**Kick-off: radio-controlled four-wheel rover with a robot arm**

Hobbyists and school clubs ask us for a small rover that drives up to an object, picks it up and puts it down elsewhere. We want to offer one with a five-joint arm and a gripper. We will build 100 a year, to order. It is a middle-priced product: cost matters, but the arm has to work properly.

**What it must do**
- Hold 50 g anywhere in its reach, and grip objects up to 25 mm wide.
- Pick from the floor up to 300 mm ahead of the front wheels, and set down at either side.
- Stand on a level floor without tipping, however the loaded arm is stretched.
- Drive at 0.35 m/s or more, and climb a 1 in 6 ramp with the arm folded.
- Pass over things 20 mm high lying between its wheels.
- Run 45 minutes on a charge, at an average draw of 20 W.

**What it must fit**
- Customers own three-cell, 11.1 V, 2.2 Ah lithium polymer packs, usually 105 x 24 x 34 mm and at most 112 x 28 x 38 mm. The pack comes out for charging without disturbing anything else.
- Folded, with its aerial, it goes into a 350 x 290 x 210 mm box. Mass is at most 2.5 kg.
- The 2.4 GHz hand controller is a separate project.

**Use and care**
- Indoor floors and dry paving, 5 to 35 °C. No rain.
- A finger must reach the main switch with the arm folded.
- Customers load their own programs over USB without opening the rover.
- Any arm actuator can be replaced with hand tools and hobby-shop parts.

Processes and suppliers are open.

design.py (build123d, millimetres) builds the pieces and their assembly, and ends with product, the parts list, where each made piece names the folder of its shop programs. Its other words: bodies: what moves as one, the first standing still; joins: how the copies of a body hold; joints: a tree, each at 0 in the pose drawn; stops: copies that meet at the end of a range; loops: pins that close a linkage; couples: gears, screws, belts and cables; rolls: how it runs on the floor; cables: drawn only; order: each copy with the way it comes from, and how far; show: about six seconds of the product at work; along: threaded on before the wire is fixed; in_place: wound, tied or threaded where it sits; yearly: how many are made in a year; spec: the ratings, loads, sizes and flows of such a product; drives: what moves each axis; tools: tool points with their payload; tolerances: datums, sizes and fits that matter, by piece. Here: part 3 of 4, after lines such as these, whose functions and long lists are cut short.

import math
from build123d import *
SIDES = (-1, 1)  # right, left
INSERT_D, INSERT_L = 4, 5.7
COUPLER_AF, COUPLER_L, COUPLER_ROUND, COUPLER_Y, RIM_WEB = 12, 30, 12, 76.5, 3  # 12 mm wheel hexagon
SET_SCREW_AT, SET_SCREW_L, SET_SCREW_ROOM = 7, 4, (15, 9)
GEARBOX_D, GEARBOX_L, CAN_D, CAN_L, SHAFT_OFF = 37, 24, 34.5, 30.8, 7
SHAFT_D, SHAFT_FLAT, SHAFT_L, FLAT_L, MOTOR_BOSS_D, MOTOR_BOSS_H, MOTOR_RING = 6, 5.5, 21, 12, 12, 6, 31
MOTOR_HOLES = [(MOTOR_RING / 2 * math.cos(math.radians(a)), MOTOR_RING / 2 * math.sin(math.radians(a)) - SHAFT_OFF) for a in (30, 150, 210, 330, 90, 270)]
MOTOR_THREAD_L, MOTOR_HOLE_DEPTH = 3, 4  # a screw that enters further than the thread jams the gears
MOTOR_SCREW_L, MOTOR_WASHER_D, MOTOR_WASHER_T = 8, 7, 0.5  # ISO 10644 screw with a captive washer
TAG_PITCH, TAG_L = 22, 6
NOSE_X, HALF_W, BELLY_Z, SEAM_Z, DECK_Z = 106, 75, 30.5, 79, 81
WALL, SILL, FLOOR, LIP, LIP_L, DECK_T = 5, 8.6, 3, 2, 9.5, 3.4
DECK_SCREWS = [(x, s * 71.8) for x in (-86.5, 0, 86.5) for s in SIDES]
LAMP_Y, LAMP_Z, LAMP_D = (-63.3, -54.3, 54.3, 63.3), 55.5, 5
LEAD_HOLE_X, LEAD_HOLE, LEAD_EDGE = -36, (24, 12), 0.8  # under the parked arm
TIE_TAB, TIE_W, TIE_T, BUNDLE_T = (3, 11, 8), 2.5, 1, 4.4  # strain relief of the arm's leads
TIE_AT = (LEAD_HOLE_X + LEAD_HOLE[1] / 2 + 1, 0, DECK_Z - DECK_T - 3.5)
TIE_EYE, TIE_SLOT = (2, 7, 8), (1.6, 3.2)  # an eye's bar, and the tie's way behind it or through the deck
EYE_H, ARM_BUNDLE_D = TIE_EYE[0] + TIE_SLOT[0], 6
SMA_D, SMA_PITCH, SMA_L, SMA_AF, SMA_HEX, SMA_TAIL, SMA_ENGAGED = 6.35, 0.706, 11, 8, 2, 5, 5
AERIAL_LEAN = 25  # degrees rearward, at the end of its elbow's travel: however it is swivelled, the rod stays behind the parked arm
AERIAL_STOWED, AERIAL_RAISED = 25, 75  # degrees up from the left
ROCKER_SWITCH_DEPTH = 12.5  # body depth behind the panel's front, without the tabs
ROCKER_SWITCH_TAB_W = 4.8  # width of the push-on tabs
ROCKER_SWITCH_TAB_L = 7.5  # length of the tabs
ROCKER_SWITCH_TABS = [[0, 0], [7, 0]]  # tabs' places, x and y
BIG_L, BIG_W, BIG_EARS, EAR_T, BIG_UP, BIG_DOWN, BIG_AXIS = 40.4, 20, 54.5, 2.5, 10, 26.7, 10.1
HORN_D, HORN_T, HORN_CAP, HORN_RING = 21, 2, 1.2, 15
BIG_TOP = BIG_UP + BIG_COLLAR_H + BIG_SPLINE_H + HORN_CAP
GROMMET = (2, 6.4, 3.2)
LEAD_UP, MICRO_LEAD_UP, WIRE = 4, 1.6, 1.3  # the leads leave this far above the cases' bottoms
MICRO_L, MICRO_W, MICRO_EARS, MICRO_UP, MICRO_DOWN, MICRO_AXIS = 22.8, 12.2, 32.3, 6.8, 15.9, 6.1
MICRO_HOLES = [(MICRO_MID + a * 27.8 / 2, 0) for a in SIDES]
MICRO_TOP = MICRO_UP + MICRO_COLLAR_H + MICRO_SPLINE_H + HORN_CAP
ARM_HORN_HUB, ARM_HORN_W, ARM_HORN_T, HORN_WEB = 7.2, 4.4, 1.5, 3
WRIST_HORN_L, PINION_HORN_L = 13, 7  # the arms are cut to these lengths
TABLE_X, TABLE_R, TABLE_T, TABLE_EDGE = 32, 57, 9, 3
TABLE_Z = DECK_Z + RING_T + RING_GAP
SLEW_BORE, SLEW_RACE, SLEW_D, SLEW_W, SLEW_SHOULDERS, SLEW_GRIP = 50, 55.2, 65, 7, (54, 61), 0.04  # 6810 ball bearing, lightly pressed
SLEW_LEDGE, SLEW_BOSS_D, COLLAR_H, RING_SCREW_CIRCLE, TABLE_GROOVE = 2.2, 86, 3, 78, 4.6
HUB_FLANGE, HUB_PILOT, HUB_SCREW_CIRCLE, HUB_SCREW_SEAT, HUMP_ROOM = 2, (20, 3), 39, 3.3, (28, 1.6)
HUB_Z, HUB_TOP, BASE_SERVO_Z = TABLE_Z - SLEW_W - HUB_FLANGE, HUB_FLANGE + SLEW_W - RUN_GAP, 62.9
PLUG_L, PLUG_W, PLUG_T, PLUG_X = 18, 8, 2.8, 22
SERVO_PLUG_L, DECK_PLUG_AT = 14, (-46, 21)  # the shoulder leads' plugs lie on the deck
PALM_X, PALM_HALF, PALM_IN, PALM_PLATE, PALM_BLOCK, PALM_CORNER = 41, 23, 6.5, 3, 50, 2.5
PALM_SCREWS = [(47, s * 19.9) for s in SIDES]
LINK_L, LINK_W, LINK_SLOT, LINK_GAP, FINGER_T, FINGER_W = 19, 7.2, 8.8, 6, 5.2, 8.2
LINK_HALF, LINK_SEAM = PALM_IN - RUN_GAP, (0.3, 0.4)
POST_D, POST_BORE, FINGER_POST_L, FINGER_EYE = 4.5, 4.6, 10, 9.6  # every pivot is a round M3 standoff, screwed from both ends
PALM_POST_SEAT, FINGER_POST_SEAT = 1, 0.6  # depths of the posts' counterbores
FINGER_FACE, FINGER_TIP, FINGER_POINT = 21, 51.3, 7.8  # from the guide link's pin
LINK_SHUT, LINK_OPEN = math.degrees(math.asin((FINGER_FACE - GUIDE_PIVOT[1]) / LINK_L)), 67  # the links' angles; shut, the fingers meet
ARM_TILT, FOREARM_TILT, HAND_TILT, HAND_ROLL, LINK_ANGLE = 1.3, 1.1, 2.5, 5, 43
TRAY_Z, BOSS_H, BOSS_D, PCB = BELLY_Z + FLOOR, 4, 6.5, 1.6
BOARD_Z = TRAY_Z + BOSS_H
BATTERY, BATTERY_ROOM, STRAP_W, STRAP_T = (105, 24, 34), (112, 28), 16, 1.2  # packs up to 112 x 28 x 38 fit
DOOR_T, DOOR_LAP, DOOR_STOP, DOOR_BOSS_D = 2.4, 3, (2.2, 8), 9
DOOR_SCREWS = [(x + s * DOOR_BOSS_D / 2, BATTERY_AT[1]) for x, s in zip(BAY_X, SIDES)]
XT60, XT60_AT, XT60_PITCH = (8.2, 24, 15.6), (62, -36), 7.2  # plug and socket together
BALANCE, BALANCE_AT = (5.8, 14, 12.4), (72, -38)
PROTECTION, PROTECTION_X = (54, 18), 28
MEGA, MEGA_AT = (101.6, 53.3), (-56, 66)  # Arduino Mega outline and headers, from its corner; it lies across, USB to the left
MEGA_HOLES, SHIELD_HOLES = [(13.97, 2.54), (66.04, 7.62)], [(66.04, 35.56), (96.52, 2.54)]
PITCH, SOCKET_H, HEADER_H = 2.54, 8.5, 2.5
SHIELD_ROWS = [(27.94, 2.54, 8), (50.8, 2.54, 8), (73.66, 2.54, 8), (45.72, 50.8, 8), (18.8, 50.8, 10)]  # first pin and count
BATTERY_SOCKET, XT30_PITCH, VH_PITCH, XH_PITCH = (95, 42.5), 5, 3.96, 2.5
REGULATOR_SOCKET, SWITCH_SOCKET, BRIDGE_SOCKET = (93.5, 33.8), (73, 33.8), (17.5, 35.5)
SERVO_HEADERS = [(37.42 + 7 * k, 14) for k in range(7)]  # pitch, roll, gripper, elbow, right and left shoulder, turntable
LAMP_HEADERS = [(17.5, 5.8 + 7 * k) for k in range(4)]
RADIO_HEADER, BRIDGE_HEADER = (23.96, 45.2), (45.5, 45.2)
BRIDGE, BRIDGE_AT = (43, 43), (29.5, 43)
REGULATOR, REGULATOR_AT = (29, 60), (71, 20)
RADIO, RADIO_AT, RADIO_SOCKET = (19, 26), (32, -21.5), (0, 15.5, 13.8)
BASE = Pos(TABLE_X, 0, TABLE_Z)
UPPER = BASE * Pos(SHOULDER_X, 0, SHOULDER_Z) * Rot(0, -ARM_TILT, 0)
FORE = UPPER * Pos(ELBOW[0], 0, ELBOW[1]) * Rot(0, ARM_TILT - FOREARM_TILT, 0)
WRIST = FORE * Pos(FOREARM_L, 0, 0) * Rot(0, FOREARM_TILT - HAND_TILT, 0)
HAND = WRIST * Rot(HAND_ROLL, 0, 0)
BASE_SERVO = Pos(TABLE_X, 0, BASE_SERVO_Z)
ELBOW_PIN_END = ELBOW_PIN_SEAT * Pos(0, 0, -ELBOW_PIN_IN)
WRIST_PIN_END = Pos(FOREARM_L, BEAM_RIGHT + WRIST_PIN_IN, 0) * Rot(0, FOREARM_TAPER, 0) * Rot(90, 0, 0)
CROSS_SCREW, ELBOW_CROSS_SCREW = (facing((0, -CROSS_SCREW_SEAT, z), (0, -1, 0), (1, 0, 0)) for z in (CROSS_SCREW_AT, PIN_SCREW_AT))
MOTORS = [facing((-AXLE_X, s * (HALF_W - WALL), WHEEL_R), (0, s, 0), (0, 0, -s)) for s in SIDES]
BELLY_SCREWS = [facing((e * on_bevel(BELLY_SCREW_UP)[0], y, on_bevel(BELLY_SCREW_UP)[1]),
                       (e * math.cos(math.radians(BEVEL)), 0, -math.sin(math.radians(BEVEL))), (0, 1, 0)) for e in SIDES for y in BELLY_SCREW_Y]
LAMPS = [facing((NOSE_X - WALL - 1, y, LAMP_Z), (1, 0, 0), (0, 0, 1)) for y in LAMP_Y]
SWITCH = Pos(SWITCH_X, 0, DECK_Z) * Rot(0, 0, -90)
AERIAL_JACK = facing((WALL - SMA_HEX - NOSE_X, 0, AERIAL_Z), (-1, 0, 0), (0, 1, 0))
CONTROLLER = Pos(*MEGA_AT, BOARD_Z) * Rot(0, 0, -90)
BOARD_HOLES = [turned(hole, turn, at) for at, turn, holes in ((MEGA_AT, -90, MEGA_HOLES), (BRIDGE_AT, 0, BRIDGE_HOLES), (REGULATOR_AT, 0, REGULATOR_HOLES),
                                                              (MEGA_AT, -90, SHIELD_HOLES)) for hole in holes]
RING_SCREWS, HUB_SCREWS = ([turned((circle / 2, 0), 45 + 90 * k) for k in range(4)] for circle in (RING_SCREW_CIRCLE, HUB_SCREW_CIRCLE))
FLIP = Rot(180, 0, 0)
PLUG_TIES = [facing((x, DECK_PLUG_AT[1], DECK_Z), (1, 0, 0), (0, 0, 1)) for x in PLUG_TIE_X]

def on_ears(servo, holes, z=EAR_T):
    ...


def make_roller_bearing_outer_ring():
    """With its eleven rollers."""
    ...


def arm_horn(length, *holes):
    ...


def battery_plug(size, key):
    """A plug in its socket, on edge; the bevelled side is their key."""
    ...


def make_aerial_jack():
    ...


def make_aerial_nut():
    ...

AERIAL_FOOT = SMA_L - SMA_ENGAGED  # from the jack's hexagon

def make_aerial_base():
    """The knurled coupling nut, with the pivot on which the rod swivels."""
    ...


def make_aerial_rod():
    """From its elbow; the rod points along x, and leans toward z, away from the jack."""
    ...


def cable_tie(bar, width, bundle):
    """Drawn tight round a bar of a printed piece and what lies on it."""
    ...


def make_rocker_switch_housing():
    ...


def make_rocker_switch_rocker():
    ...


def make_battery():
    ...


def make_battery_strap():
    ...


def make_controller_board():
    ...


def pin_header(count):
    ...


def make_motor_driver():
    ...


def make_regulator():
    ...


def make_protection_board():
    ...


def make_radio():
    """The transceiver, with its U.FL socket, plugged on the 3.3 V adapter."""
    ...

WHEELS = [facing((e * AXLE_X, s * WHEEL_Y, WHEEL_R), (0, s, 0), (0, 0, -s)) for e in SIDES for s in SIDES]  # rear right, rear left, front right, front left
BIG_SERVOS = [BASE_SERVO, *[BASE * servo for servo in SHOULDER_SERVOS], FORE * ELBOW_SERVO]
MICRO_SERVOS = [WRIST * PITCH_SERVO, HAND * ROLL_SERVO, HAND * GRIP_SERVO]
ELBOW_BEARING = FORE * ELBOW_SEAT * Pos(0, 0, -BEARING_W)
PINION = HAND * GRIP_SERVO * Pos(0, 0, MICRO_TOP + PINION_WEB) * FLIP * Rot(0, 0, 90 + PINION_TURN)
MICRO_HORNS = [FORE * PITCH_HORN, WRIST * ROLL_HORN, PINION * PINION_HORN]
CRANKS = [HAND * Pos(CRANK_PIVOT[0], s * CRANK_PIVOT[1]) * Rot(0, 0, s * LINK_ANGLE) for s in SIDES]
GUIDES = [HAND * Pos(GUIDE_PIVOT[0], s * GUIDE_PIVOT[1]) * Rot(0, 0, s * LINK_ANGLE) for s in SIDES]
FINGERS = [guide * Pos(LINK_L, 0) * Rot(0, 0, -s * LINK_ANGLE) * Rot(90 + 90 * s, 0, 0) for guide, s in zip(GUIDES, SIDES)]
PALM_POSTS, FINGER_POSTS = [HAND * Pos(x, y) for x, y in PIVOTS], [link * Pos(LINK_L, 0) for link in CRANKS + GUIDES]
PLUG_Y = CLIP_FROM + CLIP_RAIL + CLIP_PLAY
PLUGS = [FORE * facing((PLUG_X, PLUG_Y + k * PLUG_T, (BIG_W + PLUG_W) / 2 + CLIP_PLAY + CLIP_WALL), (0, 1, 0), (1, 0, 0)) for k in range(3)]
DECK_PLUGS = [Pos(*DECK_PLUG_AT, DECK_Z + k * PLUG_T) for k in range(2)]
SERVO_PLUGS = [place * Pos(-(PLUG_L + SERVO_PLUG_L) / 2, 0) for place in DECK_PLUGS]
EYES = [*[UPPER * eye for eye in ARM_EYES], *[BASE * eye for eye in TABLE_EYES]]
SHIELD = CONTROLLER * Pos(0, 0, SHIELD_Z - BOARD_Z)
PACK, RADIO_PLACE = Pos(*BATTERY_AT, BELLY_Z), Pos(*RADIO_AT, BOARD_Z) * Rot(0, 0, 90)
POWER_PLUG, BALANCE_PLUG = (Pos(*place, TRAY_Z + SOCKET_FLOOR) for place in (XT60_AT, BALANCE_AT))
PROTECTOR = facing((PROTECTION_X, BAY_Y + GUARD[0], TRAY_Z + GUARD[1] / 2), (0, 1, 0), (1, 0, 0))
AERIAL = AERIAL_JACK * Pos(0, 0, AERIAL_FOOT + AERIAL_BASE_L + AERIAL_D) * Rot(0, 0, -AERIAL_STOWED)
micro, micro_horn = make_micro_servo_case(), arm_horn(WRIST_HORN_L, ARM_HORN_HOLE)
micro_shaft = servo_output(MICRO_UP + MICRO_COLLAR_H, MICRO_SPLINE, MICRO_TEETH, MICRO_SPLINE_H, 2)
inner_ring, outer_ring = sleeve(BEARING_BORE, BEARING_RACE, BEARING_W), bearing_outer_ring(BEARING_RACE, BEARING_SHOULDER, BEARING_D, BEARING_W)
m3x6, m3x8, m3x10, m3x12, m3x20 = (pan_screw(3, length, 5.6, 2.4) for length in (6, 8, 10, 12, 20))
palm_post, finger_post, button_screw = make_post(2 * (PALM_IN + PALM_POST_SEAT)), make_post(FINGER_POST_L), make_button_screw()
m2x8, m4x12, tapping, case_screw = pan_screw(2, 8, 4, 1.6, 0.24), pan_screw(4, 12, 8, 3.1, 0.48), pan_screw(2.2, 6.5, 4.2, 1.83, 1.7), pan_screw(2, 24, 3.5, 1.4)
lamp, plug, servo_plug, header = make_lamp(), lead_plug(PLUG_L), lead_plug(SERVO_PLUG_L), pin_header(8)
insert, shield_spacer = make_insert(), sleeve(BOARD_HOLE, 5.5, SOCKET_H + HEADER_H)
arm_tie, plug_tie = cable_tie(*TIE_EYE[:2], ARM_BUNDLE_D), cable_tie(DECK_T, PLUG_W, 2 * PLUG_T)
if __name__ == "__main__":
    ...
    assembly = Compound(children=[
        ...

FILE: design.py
        *[Pos(TABLE_X + x, y, DECK_Z + COLLAR_H) * m3x10 for x, y in RING_SCREWS],  # Ring screw
        *[place * m3x12 for place in on_ears(Pos(TABLE_X, 0, HUB_Z), HUB_SCREWS, HUB_SCREW_SEAT)],  # Hub screw
        UPPER * ELBOW_PIN_END * ELBOW_CROSS_SCREW * m2x8,  # Elbow pin screw-1
        FORE * WRIST_PIN_END * CROSS_SCREW * m2x8,  # Wrist pin screw-1
        MICRO_SERVOS[0] * micro,  # Pitch servo-1
        MICRO_HORNS[0] * micro_shaft,  # Pitch servo output-1
        *[place * micro for place in MICRO_SERVOS[1:]],  # Micro servo
        *[place * micro_shaft for place in MICRO_HORNS[1:]],  # Micro servo output
        *[place * micro_horn for place in MICRO_HORNS[:2]],  # Micro horn
        MICRO_HORNS[2] * arm_horn(PINION_HORN_L),  # Pinion horn-1
        *[place * m2x8 for place in on_ears(MICRO_SERVOS[0], MICRO_HOLES, 0)],  # Micro servo screw
        *[MICRO_SERVOS[1] * Pos(x, y, EAR_T) * m2x8 for x, y in MICRO_HOLES],  # Micro servo screw
        *[place * m2x8 for place in on_ears(MICRO_SERVOS[2], MICRO_HOLES, 0)],  # Micro servo screw
        *[place * Pos(0, 0, MICRO_TOP + HORN_WEB) * m2x8 for place in MICRO_HORNS[:2]],  # Micro spline screw
        PINION * FLIP * m2x8,  # Micro spline screw-3
        ELBOW_BEARING * inner_ring,  # Elbow bearing inner ring-1
        ELBOW_BEARING * make_roller_bearing_outer_ring(),  # Elbow bearing outer ring-1
        *[place * Pos(0, 0, -PALM_IN - PALM_POST_SEAT) * palm_post for place in PALM_POSTS],  # Palm post
        *[place * Pos(0, 0, LINK_GAP / 2 + FINGER_POST_SEAT - FINGER_POST_L) * finger_post for place in FINGER_POSTS],  # Finger post
        *[place * Pos(0, 0, PALM_IN + PALM_PLATE) * m3x6 for place in PALM_POSTS],  # Pivot screw
        *[place * Pos(0, 0, LINK_HALF) * m3x6 for place in FINGER_POSTS],  # Pivot screw
        *[place * Pos(0, 0, -PALM_IN - PALM_PLATE) * FLIP * button_screw for place in PALM_POSTS],  # Lower pivot screw
        *[place * Pos(0, 0, LINK_GAP / 2 + FINGER_POST_SEAT - FINGER_POST_L) * FLIP * button_screw for place in FINGER_POSTS],  # Lower pivot screw
        *[HAND * Pos(x, y, -PALM_IN - PALM_PLATE) * FLIP * m3x8 for x, y in PALM_SCREWS],  # Palm screw
        *[Pos(x, y, DECK_Z) * m3x8 for x, y in DECK_SCREWS],  # Deck screw
        *[place * m3x8 for place in BELLY_SCREWS],  # Belly screw
        *[Pos(x, y, BOARD_Z + PCB) * m3x8 for x, y in BOARD_HOLES[:-2]],  # Board screw
        *[SHIELD * Pos(x, y, PCB) * m3x20 for x, y in SHIELD_HOLES],  # Shield screw
        *[CONTROLLER * Pos(x, y, PCB) * shield_spacer for x, y in SHIELD_HOLES],  # Shield spacer
        *[place * insert for place in on_ears(Pos(), DOOR_SCREWS, BELLY_Z)],  # Door insert
        *[place * m3x8 for place in on_ears(Pos(), DOOR_SCREWS, BELLY_Z - DOOR_T)],  # Door screw
        *[place * plug for place in PLUGS + DECK_PLUGS],  # Lead plug
        *[place * servo_plug for place in SERVO_PLUGS],  # Servo plug
        Pos(*TIE_AT) * Rot(0, 0, 180) * cable_tie(*TIE_TAB[:2], BUNDLE_T),  # Cable tie-1
        *[place * arm_tie for place in EYES],  # Arm tie

        *[place * plug_tie for place in PLUG_TIES],  # Plug tie
        *[place * lamp for place in LAMPS],  # Lamp
        SWITCH * make_rocker_switch_housing(),  # Power switch-1
        SWITCH * make_rocker_switch_rocker(),  # Power switch rocker-1
        PACK * make_battery(),  # Battery-1
        PACK * make_battery_strap(),  # Battery strap-1
        POWER_PLUG * battery_plug(XT60, 2.5),  # Battery plug-1
        BALANCE_PLUG * battery_plug(BALANCE, 0.5),  # Balance plug-1
        PROTECTOR * make_protection_board(),  # Protection board-1
        CONTROLLER * make_controller_board(),  # Controller board-1
        *[SHIELD * Pos(x, y) * header for x, y, _ in SHIELD_ROWS[:-1]],  # Short header
        SHIELD * Pos(*SHIELD_ROWS[-1][:2]) * pin_header(10),  # Long header-1
        Pos(*BRIDGE_AT, BOARD_Z) * make_motor_driver(),  # Motor driver-1
        Pos(*REGULATOR_AT, BOARD_Z) * make_regulator(),  # Regulator-1
        RADIO_PLACE * make_radio(),  # Radio module-1
        AERIAL_JACK * make_aerial_jack(),  # Aerial jack-1
        AERIAL_JACK * Pos(0, 0, WALL - SMA_HEX) * make_aerial_nut(),  # Aerial nut-1
        AERIAL_JACK * Pos(0, 0, AERIAL_FOOT) * make_aerial_base(),  # Aerial base-1
        AERIAL * make_aerial_rod(),  # Aerial rod-1
    ])


def at(frame, x=0, y=0, z=0):
    return [round(v, 3) for v in (frame * Pos(x, y, z)).position]


def way(frame, x=0, y=0, z=0):
    return [round(v, 5) for v in (frame * Pos(x, y, z)).position - frame.position]


def copies(name, *numbers):
    return [f"{name}-{n}" for n in numbers]


def run(name, first, last):
    return copies(name, *range(first, last + 1))


def printed(name, finish="#464b56 plastic"):
    return {name: {"folder": name.lower().replace(" ", "_"), "material": "PLA", "finish": finish}}


def thread(d, pitch, start, end, male=False):
    return {"male": male, "d": d, "pitch": pitch, "from": list(start), "to": list(end)}


def forming_screw(length, d=3, pitch=0.5):
    return {"bought": f"thread-forming pan head screw M{d}x{length}, cross recess", "material": "steel", "finish": "zinc steel",
            "grams": round(0.013 * d**3 + 0.005 * d**2 * length, 2), "threads": [thread(d, -pitch, (0, 0, 0), (0, 0, -length), True)]}


def unit(name, material, finish, grams, **more):
    return {"bought": name, "material": material, "finish": finish, "grams": grams, **more}


def standoff(length):
    return unit(f"aluminium round standoff M3 x {length:g}, threaded through, outside {POST_D}", "aluminium", "aluminium", round(0.03 * length, 2),
                threads=[thread(3, 0.5, (0, 0, 0), (0, 0, length))])


def big_servo(n):
    return [f"Servo-{n}", f"Servo output-{n}", *run("Servo case screw", 4 * n - 3, 4 * n)]


def micro_servo(n):
    return [f"Micro servo-{n}", f"Micro servo output-{n}"]


def wheel_bearing(n):
    return [f"Wheel bearing inner ring-{n}", f"Wheel bearing outer ring-{n}"]


def put(names, direction, travel):
    return {"put": [names] if isinstance(names, str) else names, "from": list(direction), "travel": travel}


def hinge(name, on, moves, frame, axis, limits=None, **more):
    return {"name": name, "type": "hinge", "on": on, "moves": moves, "at": at(frame), "axis": way(frame, *axis), **({"range": limits} if limits else {}), **more}


def driven_wheel_steps(n, s):
    out = (0, s, 0)
    return [put(f"Wheel coupler-{n}", out, 20), put(f"Set screw-{n}", (-1, 0, 0), 8),
            {"group": f"rear wheel {n}", "steps": [{"put": [f"Driven rim-{n}"]}, put(f"Tyre half-{2 * n - 1}", out, 30), put(f"Tyre half-{2 * n}", (0, -s, 0), 30)]},
            put(f"@rear wheel {n}", out, 35), put(f"Wheel screw-{n}", out, 35)]


def idler_steps(n, s):
    out, back = (0, s, 0), (0, -s, 0)
    return [{"group": f"front wheel {n}", "steps": [
        {"put": [f"Idler rim-{n}"]}, put(f"Tyre half-{2 * n + 3}", out, 30), put(f"Tyre half-{2 * n + 4}", back, 30), put(wheel_bearing(2 * n - 1), back, 12),
        put(f"Long spacer-{n}", out, 45), put(wheel_bearing(2 * n), out, 30), put(f"Axle bolt-{n}", out, 82), put(f"Short spacer-{n}", back, 35),
        put(f"Axle washer-{n + 2}", back, 32)]},
        put(f"@front wheel {n}", out, 30), *[{"put": [f"Axle {name}-{n}"], "path": [[0, -22 * s, 0], [-15, 0, 0], [0, 0, 40]]} for name in ("washer", "nut")]]


SERVO = "hobby servo standard 55 g MG996R, metal gears, potentiometer, 6 V, 1.08 N m"
MICRO = "hobby servo micro 13 g MG90S, metal gears, potentiometer, 6 V, 0.2 N m"
STRONG_MICRO = "hobby servo micro 14 g in MG90S size, 21-tooth spline, metal gears, potentiometer, 6 V, 0.3 N m"
MOTOR = "gear motor 37 mm, 12 V, 100 rpm, 0.35 N m"
ROCKER = "rectangular rocker switch 21 x 15, cut-out 19.2 x 13, 1-pole, 10 A"
SLEW = "thin section ball bearing 6810-2RS, 50 x 65 x 7, sealed, 6.1 kN"
ROD_AERIAL = f"rod aerial 2.4 GHz, 2 dBi, with {90 - AERIAL_LEAN} degree elbow, swivel and RP-SMA plug"
ROLLER = "polymer roller bearing 8 x 22 x 7"
ABOVE, BELOW, LEFT, RIGHT = (0, 0, 1), (0, 0, -1), (0, 1, 0), (0, -1, 0)
HAND_UP, HAND_DOWN, HAND_AHEAD, HAND_BACK = way(HAND, z=1), way(HAND, z=-1), way(HAND, x=1), way(HAND, x=-1)
RAISED = {"shoulder": 70, "elbow": -60}


def via(body, frame, *points):
    return [(body, Vector(at(frame, *point))) for point in points]


def inside(*points):
    return via("chassis", Pos(), *points)


def terminal(body, frame, point, out, step):
    """A row of contacts: its middle, the way in which the wires leave it, and the step from one wire to the next."""
    return body, Vector(at(frame, *point)), Vector(way(frame, *out)).normalized(), Vector(way(frame, *step))


def shield_socket(first, count, step):
    """An upright socket of the shield, and the place above it where the wires have left their plug."""
    row = terminal("chassis", SHIELD, (first[0] + step[0] * (count - 1) / 2, first[1] + step[1] * (count - 1) / 2, PCB), ABOVE, (*step, 0))
    return row, [("chassis", row[1] + Vector(0, 0, 9 if math.hypot(*step) == XH_PITCH else 15))]


def directions(points):
    steps = [(b - a).normalized() for a, b in zip(points, points[1:])]
    return [(a + b).normalized() for a, b in zip(steps[:1] + steps, steps + steps[-1:])]


def carried(across, alongs):
    """A direction across a cable, carried along it without twist."""
    result = []
    for along in alongs:
        across = (across - along * across.dot(along)).normalized()
        result.append(across)
    return result


def beside(route, across, distance):
    points = [point for _, point in route]
    return [(body, point + side * distance) for (body, point), side in zip(route, carried(Vector(across), directions(points)))]


def cable(d, finish, stations):
    return {"d": d, "finish": finish, "through": [[body, [round(v, 2) for v in point], [round(v, 3) for v in along]] for body, point, along in stations]}


def ribbon(d, colours, start, route, end):
    """Wires that lie side by side from one terminal to another."""
    stations = [start[:2], *route, end[:2]]
    alongs = [start[2], *directions([point for _, point in stations])[1:-1], -end[2]]
    sides = carried(start[3], alongs)
    twist = math.degrees(math.atan2(alongs[-1].dot(sides[-1].cross(end[3])), sides[-1].dot(end[3])))
    turns = [side.rotate(Axis((0, 0, 0), along), twist * k / len(route)) * d for k, (side, along) in enumerate(zip(sides[1:-1], alongs[1:-1]), 1)]
    steps = [start[3], *turns, end[3]]
    return [cable(d, f"{colour} plastic", [(body, point + step * (k - (len(colours) - 1) / 2), along) for (body, point), step, along in zip(stations, steps, alongs)])
            for k, colour in enumerate(colours)]


def from_shield(d, colours, first, step, route, end):
    row, mouth = shield_socket(first, len(colours), step)
    return ribbon(d, colours, row, mouth + route, end)


def to_shield(d, colours, start, route, first, step):
    row, mouth = shield_socket(first, len(colours), step)
    return ribbon(d, colours, start, route + mouth, row)


def spiral_wrap(route, radius, lead, colour):
    body, (start, end) = route[0][0], (point for _, point in route)
    helix = Edge.make_helix(lead, (end - start).length, radius, start, end - start)
    count = round(4 * (end - start).length / lead)
    return cable(1, f"{colour} plastic", [(body, helix @ (k / count), helix % (k / count)) for k in range(count + 1)])


BLACK, BROWN, RED, ORANGE, YELLOW, GREEN, BLUE = "#18181a", "#6b3418", "#e0341c", "#f58a14", "#f2dc12", "#2c9a48", "#2858c0"
SERVO_WIRES, SIGNAL_WIRES = (ORANGE, RED, BROWN), (RED, BLACK, BROWN, ORANGE, YELLOW, GREEN, BLUE)
BATTERY_WIRE, POWER_WIRE, MOTOR_WIRE, THIN_WIRE, COAX = 2.6, 2, 1.4, 1, 1.1
AHEAD, BACK = (1, 0, 0), (-1, 0, 0)
DRIVER, CONVERTER = Pos(*BRIDGE_AT, BOARD_Z + PCB), Pos(*REGULATOR_AT, BOARD_Z + PCB)


def big_lead(body, frame):
    return terminal(body, frame, (BIG_AXIS + GROMMET[0], 0, LEAD_UP - BIG_DOWN), AHEAD, (0, -WIRE, 0))


def micro_lead(body, frame):
    return terminal(body, frame, (MICRO_AXIS, 0, MICRO_LEAD_UP - MICRO_DOWN), AHEAD, (0, -WIRE, 0))


def plug_end(body, place, length, end):
    return terminal(body, place, (end * (length / 2 - 2), 0, PLUG_T / 2), (end, 0, 0), (0, -PITCH, 0))


def servo_lead(start, route, k):
    return to_shield(WIRE, SERVO_WIRES, start, route, SERVO_HEADERS[k], (0, XH_PITCH))


def through_eye(body, eye, heading=1):
    return via(body, eye, *[(ARM_BUNDLE_D / 2, 0, heading * e * TIE_EYE[2] / 2) for e in SIDES])


def service_loop(k):
    """Under the deck, on the left. With 190 mm of lead or more, the deck lifts 180 mm, or lies on the left tyres while the plugs go in."""
    y, z = MEGA_AT[1] - SERVO_HEADERS[k][0], 66 + k
    return inside((-32, 12, z), (-32, 34, z), (-22, 45, z), (2, 47, z), (11, 55, z), (2, 63, z), (-42, 63, z), (-53, 54, z), (-47, y + 11, z), (-45, y + 2, z))


def down_to_header(k):
    """Through the deck's lead hole and the cable tie."""
    return inside((LEAD_HOLE_X + 3, 6 - 1.6 * k, DECK_Z - 0.5), (TIE_AT[0] - BUNDLE_T / 2, WIRE * (k - 2.5), TIE_AT[2])) + service_loop(k)


def lamp_pair(k, lamp, y):
    s, x, lane = math.copysign(1, y), MEGA_AT[0] + LAMP_HEADERS[k][1], 66 + THIN_WIRE * k
    across = [(88, -42, 59), (86, -10, 62), (76, 22, lane)] if s < 0 else [(86, 44, 60), (72, 36, lane)]
    route = inside((92.5, y - 6.5 * s, LAMP_Z), *across, (50, 37, lane), (12, 41, lane), (-6, 54, lane), (x + 12, 55, lane), (x + 2, 50, lane))
    return to_shield(THIN_WIRE, (BLACK, RED), terminal("chassis", lamp, (0, 0, -4), (0, s, -0.7), (PITCH, 0, 0)), route, LAMP_HEADERS[k], (XH_PITCH, 0))


def socket_end(place, size, pitch, end):
    return terminal("chassis", place, (0, end * size[1] / 2, size[2] / 2), (0, end, 0), (0, 0, pitch))


def protector_pads(x, pitch):
    return terminal("chassis", PROTECTOR, (x, 1 - PROTECTION[1] / 2, PCB), (0, -1, 0.6), (pitch, 0, 0))


def motor_tags(motor, s):
    return terminal("chassis", motor, (0, -SHAFT_OFF - 1.5, 1.5 - GEARBOX_L - CAN_L - TAG_L), RIGHT, (s * TAG_PITCH, 0, 0))


WRIST_ROUTES = [  # pitch, roll, gripper; the last two hang in bows left of the fork, which pay out as the hand pitches down and rolls
    (micro_lead("wrist", MICRO_SERVOS[0]), via("wrist", WRIST, (-12, 36, -3), (-16, 36, -9), (-21, 31, -7), (-22, 28.5, 1.5))),
    (micro_lead("hand", MICRO_SERVOS[1]), via("hand", HAND, (55.5, 22, 0), (63, 38, 0), (59, 53, -3)) + via("wrist", WRIST, (44, 56, -5), (31, 46, 3), (20, 30, 12), (2, 24, 9.5))),
    (micro_lead("hand", MICRO_SERVOS[2]), via("hand", HAND, (62, -18, 27.5), (53, -15, 29))
     + via("wrist", WRIST, (43, -3, 23), (38, 15, 12), (36, 27, 0), (29, 34, -3), (21, 31, 3), (15, 23, 9.5), (4, 21, 10)))]
FOREARM_BUNDLE = via("forearm", FORE, (109, 27, 4), (82, 31, 7.5), (52, 37.5, 15))
# The elbow's four leads are tied along the left of the arm, with one short loop at each joint, so that no slack reaches a tread.
ELBOW_LOOP = via("upper arm", Pos(), (-150, 43, 130), (-145, 37, 116), (-134, 29, 107), (-121, 23, 105.5), (-108, 20.5, 108.5))
ARM_RUN = [*through_eye("upper arm", EYES[0]), *through_eye("upper arm", EYES[1])]
SHOULDER_LOOP = via("upper arm", UPPER, (-72, 24, -2)) + via("turntable", BASE, (-25, 41, 48), (-2, 52, 55), (14, 54, 55.5), (24.5, 46, 55), (19, 36, 54.2))
CHEEK_RUN = [*through_eye("turntable", EYES[2], -1), *via("turntable", BASE, (-10, 36, 51), (-25, 30.5, 41), (-34, 25, 25)), *through_eye("turntable", EYES[3])]
SLEW_LOOP = inside((-29, 29, 95), (-41, 41, 86), (-57, 45, 84.5), (-68, 38, 84.5), (-60, 30, 84.5), (-40, 29.5, 84.5), (-30, 24, 88), (-30, 13, 87))
ARM_BUNDLE = ELBOW_LOOP + ARM_RUN + SHOULDER_LOOP + CHEEK_RUN + SLEW_LOOP
TABLE_LOOP = inside((-43, 25, 99), (-62, 28, 108), (-82, 29, 109), (-95, 27, 101), (-93, 23, 89), (-81, 21, 84.5))
SHOULDER_ROUTES = [  # round the front of the cheeks, and back under the upper arm
    via("turntable", Pos(), (82, -52, 120), (91, -40, 115), (93.5, -22, 104.5), (86, -9, 96), (78, 5, 94.4), (64, 15, 94.3), (20, 15.6, 94.1), (-18, 15.2, 93.7)) + inside((-29, 19.5, 92)),
    via("turntable", Pos(), (84, 51, 121), (98, 31, 117), (97, 18, 103.5), (87, 13, 95), (70, 17, 94.3), (20, 17.7, 94.3), (-18, 16.7, 94.2)) + inside((-28, 22, 92))]

# Supply rails
#   11.1 V: battery, 2.2 Ah -> XT60 and balance plug, behind the door -> protection board, 15 A -> 10 A blade fuse -> power switch, which cuts every drive
#           -> H-bridge, regulator, lamps, and the Mega through a diode. With all nine motors stalled it carries 2.8 + 7.3 + 0.1 = 10.2 A
#           A divider takes it to A7: at 10.5 V the controller parks the arm, before the protection board cuts off
#   6 V, 15 A: regulator -> carrier board -> a resettable fuse for each servo socket (4 x 2.5 A, 2 x 0.7 A and 1.1 A at stall), which carries its joint's
#           greatest steady load when warm, and opens on a short. The gripper's return passes a shunt, read at A8: the controller closes it up to
#           0.25 A, which is 0.07 N m, 1.25 N at each finger and 1.5 W in the servo, and backs it off above that
#   5 V, 0.5 A: the Mega's regulator -> radio adapter, 3.3 V
# Drives and signals
#   Wheel motors, 6 ohm, 1.4 A at stall behind the L298N: one channel and one pair each; the Mega's D3 to D8 reach it by a six-wire ribbon,
#           and ramp each motor through zero to reverse it
#   Servos, each with its driver and potentiometer inside: a three-wire lead each, pulses from A0 to A6; the three at the wrist plug into extensions
#           at the elbow, the two at the shoulder on the deck. Every lead ends at the shield in a keyed XH plug
#   Radio: a seven-wire ribbon, with software SPI on D9 to D13, and a coaxial lead to the aerial's jack. Lamps: a pair each, 7 mA
#   The leads from the tray to motors, lamps and aerial are long enough to be connected with the tray 50 mm below the tub
cables = [
    *ribbon(BATTERY_WIRE, (BLACK, RED), terminal("chassis", PACK, (BATTERY[0] / 2, -3, BATTERY[2] - 5), AHEAD, (0, 0, 3)),
            inside((63, -56, 61), (72, -58, 57), (72, -64, 48), (64, -61, 43.5)), socket_end(POWER_PLUG, XT60, XT60_PITCH, -1)),
    *ribbon(THIN_WIRE, (BLACK, BLUE, YELLOW, RED), terminal("chassis", PACK, (BATTERY[0] / 2, 6, BATTERY[2] - 7), AHEAD, (0, 0, THIN_WIRE)),
            inside((62, -46, 59), (72, -47, 55), (74, -54, 48), (72.5, -52, 42)), socket_end(BALANCE_PLUG, BALANCE, XH_PITCH, -1)),
    *ribbon(BATTERY_WIRE, (BLACK, RED), socket_end(POWER_PLUG, XT60, XT60_PITCH, 1), inside((61, -13, 46), (56, -13, 58), (51, -23, 62)), protector_pads(21, 6)),
    *ribbon(THIN_WIRE, (BLACK, BLUE, YELLOW, RED), socket_end(BALANCE_PLUG, BALANCE, XH_PITCH, 1),
            inside((72, -24, 46), (68, -27, 58), (54, -32, 63), (41, -31, 59)), protector_pads(10, XH_PITCH)),
    *ribbon(BATTERY_WIRE, (BLACK, RED), protector_pads(1, 6), inside((26, -28, 60), (16, -26.5, 59), (6, -26.5, 55)),
            terminal("chassis", SHIELD, (BATTERY_SOCKET[0] - XT30_PITCH / 2, BATTERY_SOCKET[1], PCB + 3), (0, 1, 0), (-XT30_PITCH, 0, 0))),
    *ribbon(0.6, (BLACK, BLACK), protector_pads(-22, 1.5), inside((6, -34, 58), (6, -38, 60)),  # the thermistor lies against the pack
            terminal("chassis", PACK, (7, BATTERY[1] / 2, BATTERY[2] - 9), (0, 0.5, 1), (1.5, 0, 0))),
    *to_shield(POWER_WIRE, (RED, RED), terminal("chassis", SWITCH, (ROCKER_SWITCH_TABS[1][0] / 2, ROCKER_SWITCH_TAB_W / 2, 2 - ROCKER_SWITCH_DEPTH - ROCKER_SWITCH_TAB_L), (0, 1, -0.4), (*ROCKER_SWITCH_TABS[1], 0)),
               inside((-49, -11, 59), (-50, -24, 62), (-52, -44, 70), (-44, -61, 71), (-4, -62, 71), (5, -54, 71), (-4, -46, 72), (-20, -45, 73), (-27, -34, 74.5), (-23, -18, 74.5)),
               SWITCH_SOCKET, (VH_PITCH, 0)),
    *from_shield(POWER_WIRE, (BLACK, RED), BRIDGE_SOCKET, (2 * VH_PITCH, 0), inside((-14, 43, 74), (-2, 36, 70), (7, 23, 60), (15, 14, 51), (21, 15, 44.5)),
                 terminal("chassis", DRIVER, (-8.5, -21.25, 4.5), RIGHT, (-5, 0, 0))),
    *from_shield(POWER_WIRE, (RED, BLACK), REGULATOR_SOCKET, (0, -VH_PITCH),
                 inside((-17, -26, 74), (-2, -23, 70), (20, -19, 68), (52, -16, 68), (70, -13, 62), (79, 10, 58), (76, 40, 57), (71, 55, 55), (70, 57, 46)),
                 terminal("chassis", CONVERTER, (0, 29.25, 4.5), LEFT, (5, 0, 0))),
    *from_shield(POWER_WIRE, (BLACK, BLACK, RED, RED), (REGULATOR_SOCKET[0], REGULATOR_SOCKET[1] - 2 * VH_PITCH), (0, -VH_PITCH),
                 inside((-32, -33, 73), (-16, -37, 72), (6, -31, 68), (40, -27, 68), (66, -24, 64), (76, -21, 54), (73, -17, 45)),
                 terminal("chassis", CONVERTER, (0, -29.25, 4.5), RIGHT, (2.4, 0, 0))),
    *ribbon(MOTOR_WIRE, (RED, BLACK), terminal("chassis", DRIVER, (-21.25, -6, 4.5), BACK, (0, -5, 0)),
            inside((3.5, 42, 46), (3, 54, 52), (-10, 62, 55), (-44, 62, 56), (-56, 52, 60), (-56, 20, 58), (-58, 4, 56), (-64, -6, 55)), motor_tags(MOTORS[0], 1)),
    *ribbon(MOTOR_WIRE, (RED, BLACK), terminal("chassis", DRIVER, (21.25, -6, 4.5), AHEAD, (0, 5, 0)),
            inside((56, 36, 48), (52, 34, 55), (20, 34, 55), (6, 44, 57), (-10, 60, 60), (-44, 60, 61), (-56, 50, 65), (-56, 22, 63), (-59, 12, 58), (-65, 9, 55)), motor_tags(MOTORS[1], 1)),
    *from_shield(THIN_WIRE, SIGNAL_WIRES[1:], BRIDGE_HEADER, (XH_PITCH, 0), inside((-6, 16, 66), (8, 17, 66), (26, 18, 63), (36, 22.5, 57)),
                 terminal("chassis", DRIVER, (8.5, -19, 8.5), ABOVE, (2.2, 0, 0))),
    *from_shield(THIN_WIRE, SIGNAL_WIRES, RADIO_HEADER, (XH_PITCH, 0), inside((-6, 33, 67), (14, 27, 69), (42, 19, 66), (53, 10, 58), (54, -4, 56), (48, -15, 57), (43, -20.5, 54)),
                 terminal("chassis", RADIO_PLACE, (0, -10.5, PCB + 8.5), ABOVE, (2.2, 0, 0))),
    *ribbon(COAX, (BLACK,), terminal("chassis", RADIO_PLACE, (*RADIO_SOCKET[:2], RADIO_SOCKET[2] + 2), LEFT, AHEAD),
            inside((8, -18, 57), (3, -20, 68), (-14, -20.5, 71), (-32, -20, 69), (-45, -20, 65), (-55, -16, 55), (-62, -3, 52), (-80, 0, 55)),
            terminal("chassis", AERIAL_JACK, (0, 0, -SMA_HEX - SMA_TAIL), BELOW, AHEAD)),
    *[wire for k, (lamp, y) in enumerate(zip(LAMPS, LAMP_Y)) for wire in lamp_pair(k, lamp, y)],
    *[wire for k, (servo, route) in enumerate(WRIST_ROUTES) for wire in (
        *ribbon(WIRE, SERVO_WIRES, servo, route + beside(FOREARM_BUNDLE, LEFT, WIRE * (1 - k)), plug_end("forearm", PLUGS[2 - k], PLUG_L, 1)),
        *servo_lead(plug_end("forearm", PLUGS[2 - k], PLUG_L, -1), [*via("forearm", FORE, (-5, PLUG_Y + PLUG_T * (2.5 - k), 15), (-16, 43 - WIRE * k, 9.5), (-17, 45 - WIRE * k, -7)),
                                                                    *beside(ARM_BUNDLE, LEFT, WIRE * (0.5 - k)), *down_to_header(k)], k))],
    *servo_lead(big_lead("forearm", BIG_SERVOS[3]), [*via("forearm", FORE, (-18.5, 50.5, -7)), *beside(ARM_BUNDLE, LEFT, 1.5 * WIRE), *down_to_header(3)], 3),
    *[wire for k, route in enumerate(SHOULDER_ROUTES) for wire in (
        *ribbon(WIRE, SERVO_WIRES, big_lead("turntable", BIG_SERVOS[1 + k]), [*route, *beside(TABLE_LOOP, LEFT, 2 * WIRE * (k - 0.5))], plug_end("chassis", SERVO_PLUGS[k], SERVO_PLUG_L, -1)),
        *servo_lead(plug_end("chassis", DECK_PLUGS[k], PLUG_L, 1), [*inside((-31.5, 17, 84 + k), (-33, 8, 85 + k)), *down_to_header(4 + k)], 4 + k))],
    *servo_lead(big_lead("chassis", BASE_SERVO), inside((50, -3, 43), (49, -11, 51), (34, -14, 56), (8, -14, 63), (-8, -14, 70), (-19, -3, 71), (-23, 12, 72)) + service_loop(6)[1:], 6),
    spiral_wrap(FOREARM_BUNDLE[:2], 3.2, 9, YELLOW),
    spiral_wrap(FOREARM_BUNDLE[1:], 3.2, 7.5, YELLOW),
    *[spiral_wrap(span, ARM_BUNDLE_D / 2 + 0.5, 12, BLACK) for span in (ARM_RUN[1:3], SHOULDER_LOOP[1:3], SHOULDER_LOOP[2:4], CHEEK_RUN[3:5], SLEW_LOOP[:2])],
    *[spiral_wrap(TABLE_LOOP[k:k + 2], 2.8, 8, GREEN) for k in (0, 1)],
]

# The arm is built on the deck, and its leads are threaded and tied, before the deck goes on.
arm_steps = [
    {"group": "upper arm", "steps": [{"put": ["Upper arm-1"]}, put("Servo horn-2", RIGHT, 8), put(run("Horn screw", 5, 8), RIGHT, 10)]},
    put("@upper arm", ABOVE, 60),
    put(big_servo(2), RIGHT, 20), put(run("Servo screw", 5, 8), RIGHT, 40), put("Spline screw-1", LEFT, 55),
    put("Servo horn-3", LEFT, 22), put(run("Horn screw", 9, 12), LEFT, 26),
    put(big_servo(3), LEFT, 24), put(run("Servo screw", 9, 12), LEFT, 40),
    {"group": "forearm", "steps": [
        {"put": ["Forearm-1"]},
        put(["Elbow bearing inner ring-1", "Elbow bearing outer ring-1"], RIGHT, 10),
        put("Micro horn-1", LEFT, 8),
        {"group": "hand", "steps": [
            {"put": ["Palm-1"]},
            put(micro_servo(1), HAND_BACK, 20), put(run("Micro servo screw", 3, 4), HAND_BACK, 16),
            put(micro_servo(2), HAND_UP, 16), put(run("Micro servo screw", 5, 6), HAND_UP, 25),
            put("Pinion horn-1", HAND_DOWN, 12), put("Gripper pinion-1", HAND_DOWN, 12), put("Micro spline screw-3", HAND_DOWN, 12),
            put(run("Palm post", 1, 4), HAND_DOWN, 16), put(run("Pivot screw", 1, 4), HAND_UP, 28),
            *[step for n, side, s in ((1, "Right", -1), (2, "Left", 1)) for step in (
                {"group": f"finger {n}", "steps": [
                    {"put": [f"Finger-{n}"]}, put([f"{side} crank-1", f"Guide link-{n}"], way(CRANKS[n - 1], x=-1), 15),
                    put(copies("Finger post", n, 2 + n), HAND_DOWN, 12), put(copies("Pivot screw", 4 + n, 6 + n), HAND_UP, 10),
                    put(copies("Lower pivot screw", 4 + n, 6 + n), HAND_DOWN, 10)]},
                put(f"@finger {n}", HAND_DOWN, 20))],
            put("Palm plate-1", HAND_DOWN, 10), put(run("Palm screw", 1, 2) + run("Lower pivot screw", 1, 4), HAND_DOWN, 12),
            {"group": "wrist", "steps": [{"put": ["Wrist fork-1"]}, put("Micro horn-2", HAND_AHEAD, 8), put("Horn screw-17", HAND_AHEAD, 12)]},
            put("@wrist", HAND_BACK, 10), put("Micro spline screw-2", HAND_BACK, 45)]},
        put("@hand", HAND_AHEAD, 30),
        put(["Pitch servo-1", "Pitch servo output-1"], LEFT, 16), put(run("Micro servo screw", 1, 2), LEFT, 25),
        put("Micro spline screw-1", RIGHT, 32), put("Wrist pin-1", RIGHT, 24), put("Wrist pin screw-1", way(FORE * WRIST_PIN_END * CROSS_SCREW, z=1), 16)]},
    put("@forearm", way(FORE, z=1), 45),
    put("Servo horn-4", LEFT, 18), put(run("Horn screw", 13, 16), LEFT, 22),
    put(big_servo(4), LEFT, 20), put(run("Servo screw", 13, 14), LEFT, 40), put("Spline screw-2", RIGHT, 48),
    put("Elbow pin-1", RIGHT, 30), put("Elbow pin screw-1", way(UPPER * ELBOW_PIN_END * ELBOW_CROSS_SCREW, z=1), 68),
    put("Plug clip-1", way(FORE, z=1), 20), put(run("Clip screw", 1, 2), LEFT, 40),
    *[put(f"Lead plug-{n}", way(FORE, z=1), 12) for n in (1, 2, 3)],
]

product = {
    "name": "RC rover with a robot arm of five joints and a gripper",
    "yearly": 100,
    "pieces": {
        **{k: v for name in ("Chassis tub", "Belly plate", "Battery door", "Deck", "Turntable ring", "Turntable hub", "Turntable", "Upper arm", "Forearm",
                             "Elbow pin", "Wrist pin", "Plug clip", "Wrist fork", "Palm", "Palm plate", "Gripper pinion", "Right crank", "Left crank", "Guide link", "Finger")
           for k, v in printed(name).items()},
        **printed("Driven rim", "#26262a plastic"),
        **printed("Idler rim", "#26262a plastic"),
        "Tyre half": {"folder": "tyre_half", "material": "TPU", "finish": "#1f1f21 plastic"},
        "Carrier board": {"folder": "carrier_board", "material": "FR4", "finish": "#1d6b3a plastic"},
        "Gear motor": unit(MOTOR, "steel", "zinc steel", 158, threads=[thread(3, 0.5, (x, y, 0), (x, y, -MOTOR_THREAD_L)) for x, y in MOTOR_HOLES]),
        "Gear motor shaft": unit(MOTOR, "steel", "steel", 7),
        "Wheel coupler": unit("hexagon wheel coupler 12 mm for a 6 mm shaft, 30 long", "brass", "brass", 22, threads=[
            thread(4, 0.7, (0, 0, COUPLER_L), (0, 0, COUPLER_L - 11)), thread(3, 0.5, (0, COUPLER_AF / 2, SET_SCREW_AT), (0, SHAFT_D / 2, SET_SCREW_AT))]),
        # Set, wheel, motor, spline and pivot screws go in with threadlocker.
        "Set screw": {"bought": "ISO4026 M3x4"},
        "Wheel screw": {"bought": "ISO7045 M4x12", "finish": "blackened steel"},
        "Motor screw": unit(f"pan head screw M3x{MOTOR_SCREW_L} with captive plain washer, ISO 10644, cross recess", "steel", "zinc steel", 0.9,
                            threads=[thread(3, 0.5, (0, 0, 0), (0, 0, MOTOR_WASHER_T - MOTOR_SCREW_L), True)]),
        "Wheel bearing inner ring": {"bought": "BEARING 608"},
        "Wheel bearing outer ring": {"bought": "BEARING 608", "finish": "blackened steel"},
        "Short spacer": unit("aluminium round spacer M8 x 4, plain, outside 12", "aluminium", "aluminium", 0.65),
        "Long spacer": unit("aluminium round spacer M8 x 15, plain, outside 12", "aluminium", "aluminium", 2.4),
        "Axle bolt": {"bought": "ISO4762 M8x60", "finish": "blackened steel"},
        "Axle washer": {"bought": "ISO7089 M8"},
        "Axle nut": {"bought": "ISO7040 M8"},
        "Servo": unit(SERVO, "pa6, glass-filled", "black plastic", 51.5),
        "Servo output": unit(SERVO, "brass", "brass", 1.5, threads=[thread(3, 0.5, (0, 0, BIG_TOP - HORN_CAP), (0, 0, BIG_TOP - HORN_CAP - 6))]),
        "Servo case screw": unit(SERVO, "steel", "zinc steel", 0.5),
        "Servo horn": unit("round horn 21 mm, 25-tooth spline", "pa6", "black plastic", 1),
        "Servo screw": forming_screw(10),
        "Clip screw": forming_screw(12),
        "Turntable bearing inner ring": unit(SLEW, "bearing steel", "ground steel", 20.7),
        "Turntable bearing outer ring": unit(SLEW, "bearing steel", "ground steel", 30.5),
        "Ring screw": forming_screw(10),
        "Hub screw": forming_screw(12),
        "Elbow pin screw": forming_screw(8, 2, 0.4),
        "Wrist pin screw": forming_screw(8, 2, 0.4),
        "Horn screw": {"bought": "TAPPING 2.2x6.5"},
        "Spline screw": {"bought": "ISO7045 M3x6"},
        "Pitch servo": unit(STRONG_MICRO, "pa6, glass-filled", "#3b3836 plastic", 13.3),
        "Pitch servo output": unit(STRONG_MICRO, "brass", "brass", 0.7, threads=[thread(2, 0.4, (0, 0, MICRO_TOP - HORN_CAP), (0, 0, MICRO_TOP - HORN_CAP - 6))]),
        "Micro servo": unit(MICRO, "pa6, glass-filled", "#3b3836 plastic", 12.7),
        "Micro servo output": unit(MICRO, "brass", "brass", 0.7, threads=[thread(2, 0.4, (0, 0, MICRO_TOP - HORN_CAP), (0, 0, MICRO_TOP - HORN_CAP - 6))]),
        "Micro horn": unit("single arm horn, 21-tooth spline, cut to 13 mm", "pa6", "black plastic", 0.3),
        "Pinion horn": unit("single arm horn, 21-tooth spline, cut to 7 mm", "pa6", "black plastic", 0.2),
        "Micro servo screw": forming_screw(8, 2, 0.4),
        "Micro spline screw": {"bought": "ISO7045 M2x8"},
        "Elbow bearing inner ring": unit(ROLLER, "acetal (POM)", "black plastic", 0.7),
        "Elbow bearing outer ring": unit(ROLLER, "acetal (POM)", "black plastic", 1.8),
        "Palm post": standoff(2 * (PALM_IN + PALM_POST_SEAT)),
        "Finger post": standoff(FINGER_POST_L),
        "Pivot screw": {"bought": "ISO7045 M3x6"},
        "Lower pivot screw": {"bought": "ISO7380 M3x6", "finish": "zinc steel"},
        "Palm screw": forming_screw(8),
        "Deck screw": forming_screw(8),
        "Belly screw": forming_screw(8),
        "Board screw": forming_screw(8),
        "Shield screw": forming_screw(20),
        "Shield spacer": unit("nylon round spacer M3 x 11, plain, outside 5.5", "pa66", "white plastic", 0.2),
        "Door insert": {"bought": f"INSERT M3x{INSERT_L}"},
        "Door screw": {"bought": "ISO7045 M3x8"},
        "Servo plug": unit("three-pole servo lead plug, 3 A", "pa66", "black plastic", 0.4),
        "Lead plug": unit("three-pole servo lead plug and socket, 3 A", "pa66", "#f2dc12 plastic", 0.8),
        **{name: unit("cable tie 2.5 x 100, nylon, 80 N", "pa66", "black plastic", 0.3, flexible=True) for name in ("Cable tie", "Arm tie", "Plug tie")},
        "Lamp": {"bought": "LED 5", "finish": "#a9b92c plastic"},
        "Power switch": unit(ROCKER, "pa66", "black plastic", 3),
        "Power switch rocker": unit(ROCKER, "pa66", "black plastic", 1),
        "Battery": unit("lithium polymer battery pack 3S, 11.1 V, 2.2 Ah, 25 C", "lithium polymer", "blue plastic", 180),  # taken out to be charged
        "Battery plug": unit("XT60 plug and socket, 30 A", "pa66", "#f2dc12 plastic", 7),
        "Balance plug": unit("four-pole JST XH balance plug and socket, 3 A", "pa66", "white plastic", 0.8),
        "Protection board": unit("3S lithium protection board, 15 A, with a thermistor on its lead", "FR4", "#1d6b3a plastic", 6),
        "Battery strap": unit("hook-and-loop strap 16 x 200", "fabric", "black fabric", 2, flexible=True),
        "Controller board": unit("Arduino Mega 2560 controller board, 7 to 12 V", "FR4", "#1a6f8e plastic", 37),
        # The headers are brass pins in a nylon strip
        "Short header": unit("pin header 1 x 8, 2.54 mm", "pa66", "black plastic", 0.6),
        "Long header": unit("pin header 1 x 10, 2.54 mm", "pa66", "black plastic", 0.7),
        "Motor driver": unit("L298N dual H-bridge module with heat sink, 12 V, 2 A a channel", "FR4", "red plastic", 26),
        "Regulator": unit("step-down regulator module with heat sink, 6 V, 15 A", "FR4", "blue plastic", 36),
        "Radio module": unit("nRF24L01+ 2.4 GHz radio module with U.FL socket, on its 3.3 V adapter", "FR4", "black plastic", 6),
        "Aerial jack": unit("RP-SMA bulkhead jack on a U.FL lead", "brass", "brass", 3, threads=[thread(SMA_D, SMA_PITCH, (0, 0, 0), (0, 0, SMA_L), True)]),
        "Aerial nut": unit("SMA bulkhead nut 1/4-36", "brass", "brass", 0.4, threads=[thread(SMA_D, SMA_PITCH, (0, 0, 0), (0, 0, SMA_HEX))]),
        "Aerial base": unit(ROD_AERIAL, "ABS", "black plastic", 4, threads=[thread(SMA_D, SMA_PITCH, (0, 0, 0), (0, 0, SMA_ENGAGED))]),
        "Aerial rod": unit(ROD_AERIAL, "TPE", "black plastic", 5),
    },

    "bodies": {
        "chassis": ["Chassis tub-1"],
        **{name: [f"Driven rim-{n}", *run("Tyre half", 2 * n - 1, 2 * n), f"Gear motor shaft-{n}", f"Wheel coupler-{n}", f"Set screw-{n}", f"Wheel screw-{n}"]
           for n, name in ((1, "rear right wheel"), (2, "rear left wheel"))},
        **{name: [f"Idler rim-{n}", *run("Tyre half", 2 * n + 3, 2 * n + 4), *run("Wheel bearing outer ring", 2 * n - 1, 2 * n)]
           for n, name in ((1, "front right wheel"), (2, "front left wheel"))},
        "turntable": ["Turntable-1", "Turntable hub-1", *run("Hub screw", 1, 4), "Turntable bearing inner ring-1", "Servo output-1", "Servo horn-1", *run("Horn screw", 1, 4),
                      *run("Servo", 2, 3), *run("Servo case screw", 5, 12), *run("Servo screw", 5, 12), *run("Arm tie", 3, 4)],
        "upper arm": ["Upper arm-1", *run("Servo output", 2, 4), *run("Servo horn", 2, 4), *run("Horn screw", 5, 16), *run("Spline screw", 1, 2),
                      "Elbow pin-1", "Elbow pin screw-1", "Elbow bearing inner ring-1", *run("Arm tie", 1, 2)],
        "forearm": ["Forearm-1", "Servo-4", *run("Servo case screw", 13, 16), *run("Servo screw", 13, 14), *run("Clip screw", 1, 2), "Elbow bearing outer ring-1",
                    "Plug clip-1", *run("Lead plug", 1, 3), "Wrist pin-1", "Wrist pin screw-1", "Pitch servo output-1", "Micro horn-1", "Micro spline screw-1"],
        "wrist": ["Wrist fork-1", "Pitch servo-1", *run("Micro servo screw", 1, 2), "Micro servo output-1", "Micro horn-2", "Horn screw-17", "Micro spline screw-2"],
        "hand": ["Palm-1", "Palm plate-1", *run("Micro servo", 1, 2), *run("Micro servo screw", 3, 6), *run("Palm post", 1, 4), *run("Pivot screw", 1, 4),
                 *run("Lower pivot screw", 1, 4), *run("Palm screw", 1, 2)],
        "pinion": ["Gripper pinion-1", "Micro servo output-2", "Pinion horn-1", "Micro spline screw-3"],
        "right crank": ["Right crank-1", "Finger post-1", "Pivot screw-5", "Lower pivot screw-5"],
        "left crank": ["Left crank-1", "Finger post-2", "Pivot screw-6", "Lower pivot screw-6"],
        "right guide": ["Guide link-1", "Finger post-3", "Pivot screw-7", "Lower pivot screw-7"],
        "left guide": ["Guide link-2", "Finger post-4", "Pivot screw-8", "Lower pivot screw-8"],
        "right finger": ["Finger-1"],
        "left finger": ["Finger-2"],
        "rocker": ["Power switch rocker-1"],
        "aerial": ["Aerial rod-1"],
    },
    "joins": [
        *[[f"Tyre half-{k + 1}", rim, "press"] for k, rim in enumerate(r for r in copies("Driven rim", 1, 2) + copies("Idler rim", 1, 2) for _ in SIDES)],  # stretched over rim and keys
        *[[f"Wheel bearing outer ring-{n}", f"Idler rim-{(n + 1) // 2}", "press"] for n in range(1, 5)],
        *[[f"Door insert-{n}", "Belly plate-1", "press"] for n in (1, 2)],  # set hot
        *[[f"Lamp-{n}", "Chassis tub-1", "glue"] for n in range(1, 5)],
        *[[f"Lead plug-{n}", "Plug clip-1", "glue"] for n in range(1, 4)],  # only the socket halves, so that the plugs pull out
        *[[name, "Carrier board-1", "solder"] for name in (*run("Short header", 1, 4), "Long header-1")],
        *[[name, "Controller board-1", "press"] for name in (*run("Short header", 1, 4), "Long header-1")],  # plugged into sprung sockets
        *[[name, "Belly plate-1", "glue"] for name in ("Battery plug-1", "Balance plug-1")],  # only the socket halves
        *[[f"Shield spacer-{n}", "Carrier board-1", "glue"] for n in (1, 2)],
        *[[f"Plug tie-{n}", name, "tie"] for n, plugs in ((1, run("Lead plug", 4, 5)), (2, run("Servo plug", 1, 2))) for name in ("Deck-1", *plugs)],
        *[[f"Arm tie-{n}", "Upper arm-1" if n < 3 else "Turntable-1", "tie"] for n in range(1, 5)],
        ["Power switch-1", "Deck-1", "snap"],
        *[[name, "Belly plate-1", "glue"] for name in ("Radio module-1", "Protection board-1")],  # double-sided foam tape
        ["Battery strap-1", "Battery-1", "tie"],
        ["Battery strap-1", "Battery door-1", "tie"],
        ["Cable tie-1", "Deck-1", "tie"],
        ["Elbow bearing outer ring-1", "Forearm-1", "press"],
        ["Turntable bearing outer ring-1", "Turntable ring-1", "press"],
        ["Turntable bearing inner ring-1", "Turntable hub-1", "press"],
    ],
    "joints": [
        *[hinge(name, "chassis", name, Pos(wheel.position), (0, 1, 0))
          for name, wheel in zip(("rear right wheel", "rear left wheel", "front right wheel", "front left wheel"), WHEELS)],
        # Each arm joint has its servo's whole 180 degrees; the controller keeps the hand off the chassis and the floor.
        hinge("turntable", "chassis", "turntable", BASE, (0, 0, 1), [-90, 90], after=RAISED),
        hinge("shoulder", "turntable", "upper arm", UPPER, (0, 1, 0), [0, 180], after={"elbow": -90}),
        hinge("elbow", "upper arm", "forearm", FORE, (0, 1, 0), [-180, 0], after={"shoulder": 70}),
        hinge("wrist pitch", "forearm", "wrist", WRIST, (0, 1, 0), [-88, 92], after=RAISED),
        hinge("wrist roll", "wrist", "hand", HAND, (1, 0, 0), [-90 - HAND_ROLL, 90 - HAND_ROLL], after=RAISED),
        # The range ends where the fingers meet; on an object, the controller stops closing at the servo's holding current.
        hinge("gripper", "hand", "pinion", PINION, (0, 0, 1), [round(LINK_SHUT - LINK_ANGLE, 1), LINK_OPEN - LINK_ANGLE]),
        *[hinge(f"{side} crank", "hand", f"{side} crank", crank, (0, 0, 1)) for side, crank in zip(("right", "left"), CRANKS)],
        *[hinge(f"{side} guide", "hand", f"{side} guide", guide, (0, 0, 1)) for side, guide in zip(("right", "left"), GUIDES)],
        *[hinge(f"{side} finger", f"{side} crank", f"{side} finger", crank * Pos(LINK_L, 0), (0, 0, 1)) for side, crank in zip(("right", "left"), CRANKS)],
        hinge("power", "chassis", "rocker", SWITCH * Pos(0, 0, 1), (0, 1, 0), [0, 20], holds_by=["Power switch-1", "Power switch rocker-1"]),
        hinge("aerial", "chassis", "aerial", AERIAL, (0, 0, -1), [0, 180 - 2 * AERIAL_STOWED], holds_by=["Aerial base-1", "Aerial rod-1"]),
    ],
    "stops": [{"joint": "shoulder", "at": 0, "between": ["Upper arm-1", "Turntable-1"]}],
    "loops": [{"between": [f"{side} finger", f"{side} guide"], "at": at(guide, LINK_L), "axis": HAND_UP} for side, guide in zip(("right", "left"), GUIDES)],
    "couples": [
        {"follows": "right crank", "drive": "gripper", "ratio": -1, "between": ["Right crank-1", "Gripper pinion-1"]},
        {"follows": "left crank", "drive": "right crank", "ratio": -1, "between": ["Left crank-1", "Right crank-1"]},
    ],
    "rolls": {"along": [1, 0, 0], "wheels": [[name, *run("Tyre half", 2 * k + 1, 2 * k + 2)]
                                             for k, name in enumerate(("rear right wheel", "rear left wheel", "front right wheel", "front left wheel"))]},
    # The wheel motors get 8.8 of their 12 V behind the H-bridge. Servos are rated at half of their stall torque.
    "drives": [
        *[{"joint": name, "by": [f"Gear motor-{n}", f"Gear motor shaft-{n}"], "rated": 0.35, "peak": 0.85, "speed": 440} for n, name in ((1, "rear right wheel"), (2, "rear left wheel"))],
        {"joint": "turntable", "by": ["Servo-1", "Servo output-1"], "rated": 0.54, "peak": 1.08, "speed": 350},
        {"joint": "shoulder", "by": ["Servo-2", "Servo output-2"], "rated": 2 * 0.54, "peak": 2 * 1.08, "speed": 350},  # Servo-3 gives half of this, from the other side
        {"joint": "elbow", "by": ["Servo-4", "Servo output-4"], "rated": 0.54, "peak": 1.08, "speed": 350},
        {"joint": "wrist pitch", "by": ["Pitch servo-1", "Pitch servo output-1"], "rated": 0.15, "peak": 0.3, "speed": 600},
        *[{"joint": name, "by": micro_servo(n), "rated": 0.1, "peak": 0.2, "speed": 600} for n, name in ((1, "wrist roll"), (2, "gripper"))],
    ],
    "tools": [{"on": "Finger-1", "at": at(FINGERS[0], FINGER_TIP - 10, FINGER_FACE), "payload_kg": 0.05}],
    "tolerances": {
        "Turntable ring": {"datums": [[SLEW_D / 2 - 1, 0, TABLE_Z - DECK_Z]], "features": [{"at": [(SLEW_D - SLEW_GRIP) / 2, 0, 0], "size": "H7"}]},
        "Turntable hub": {"datums": [[SLEW_BORE / 2 + 1, 0, HUB_FLANGE]], "features": [{"at": [(SLEW_BORE + SLEW_GRIP) / 2, 0, HUB_TOP / 2], "size": "h7"}]}},
    "cables": cables,
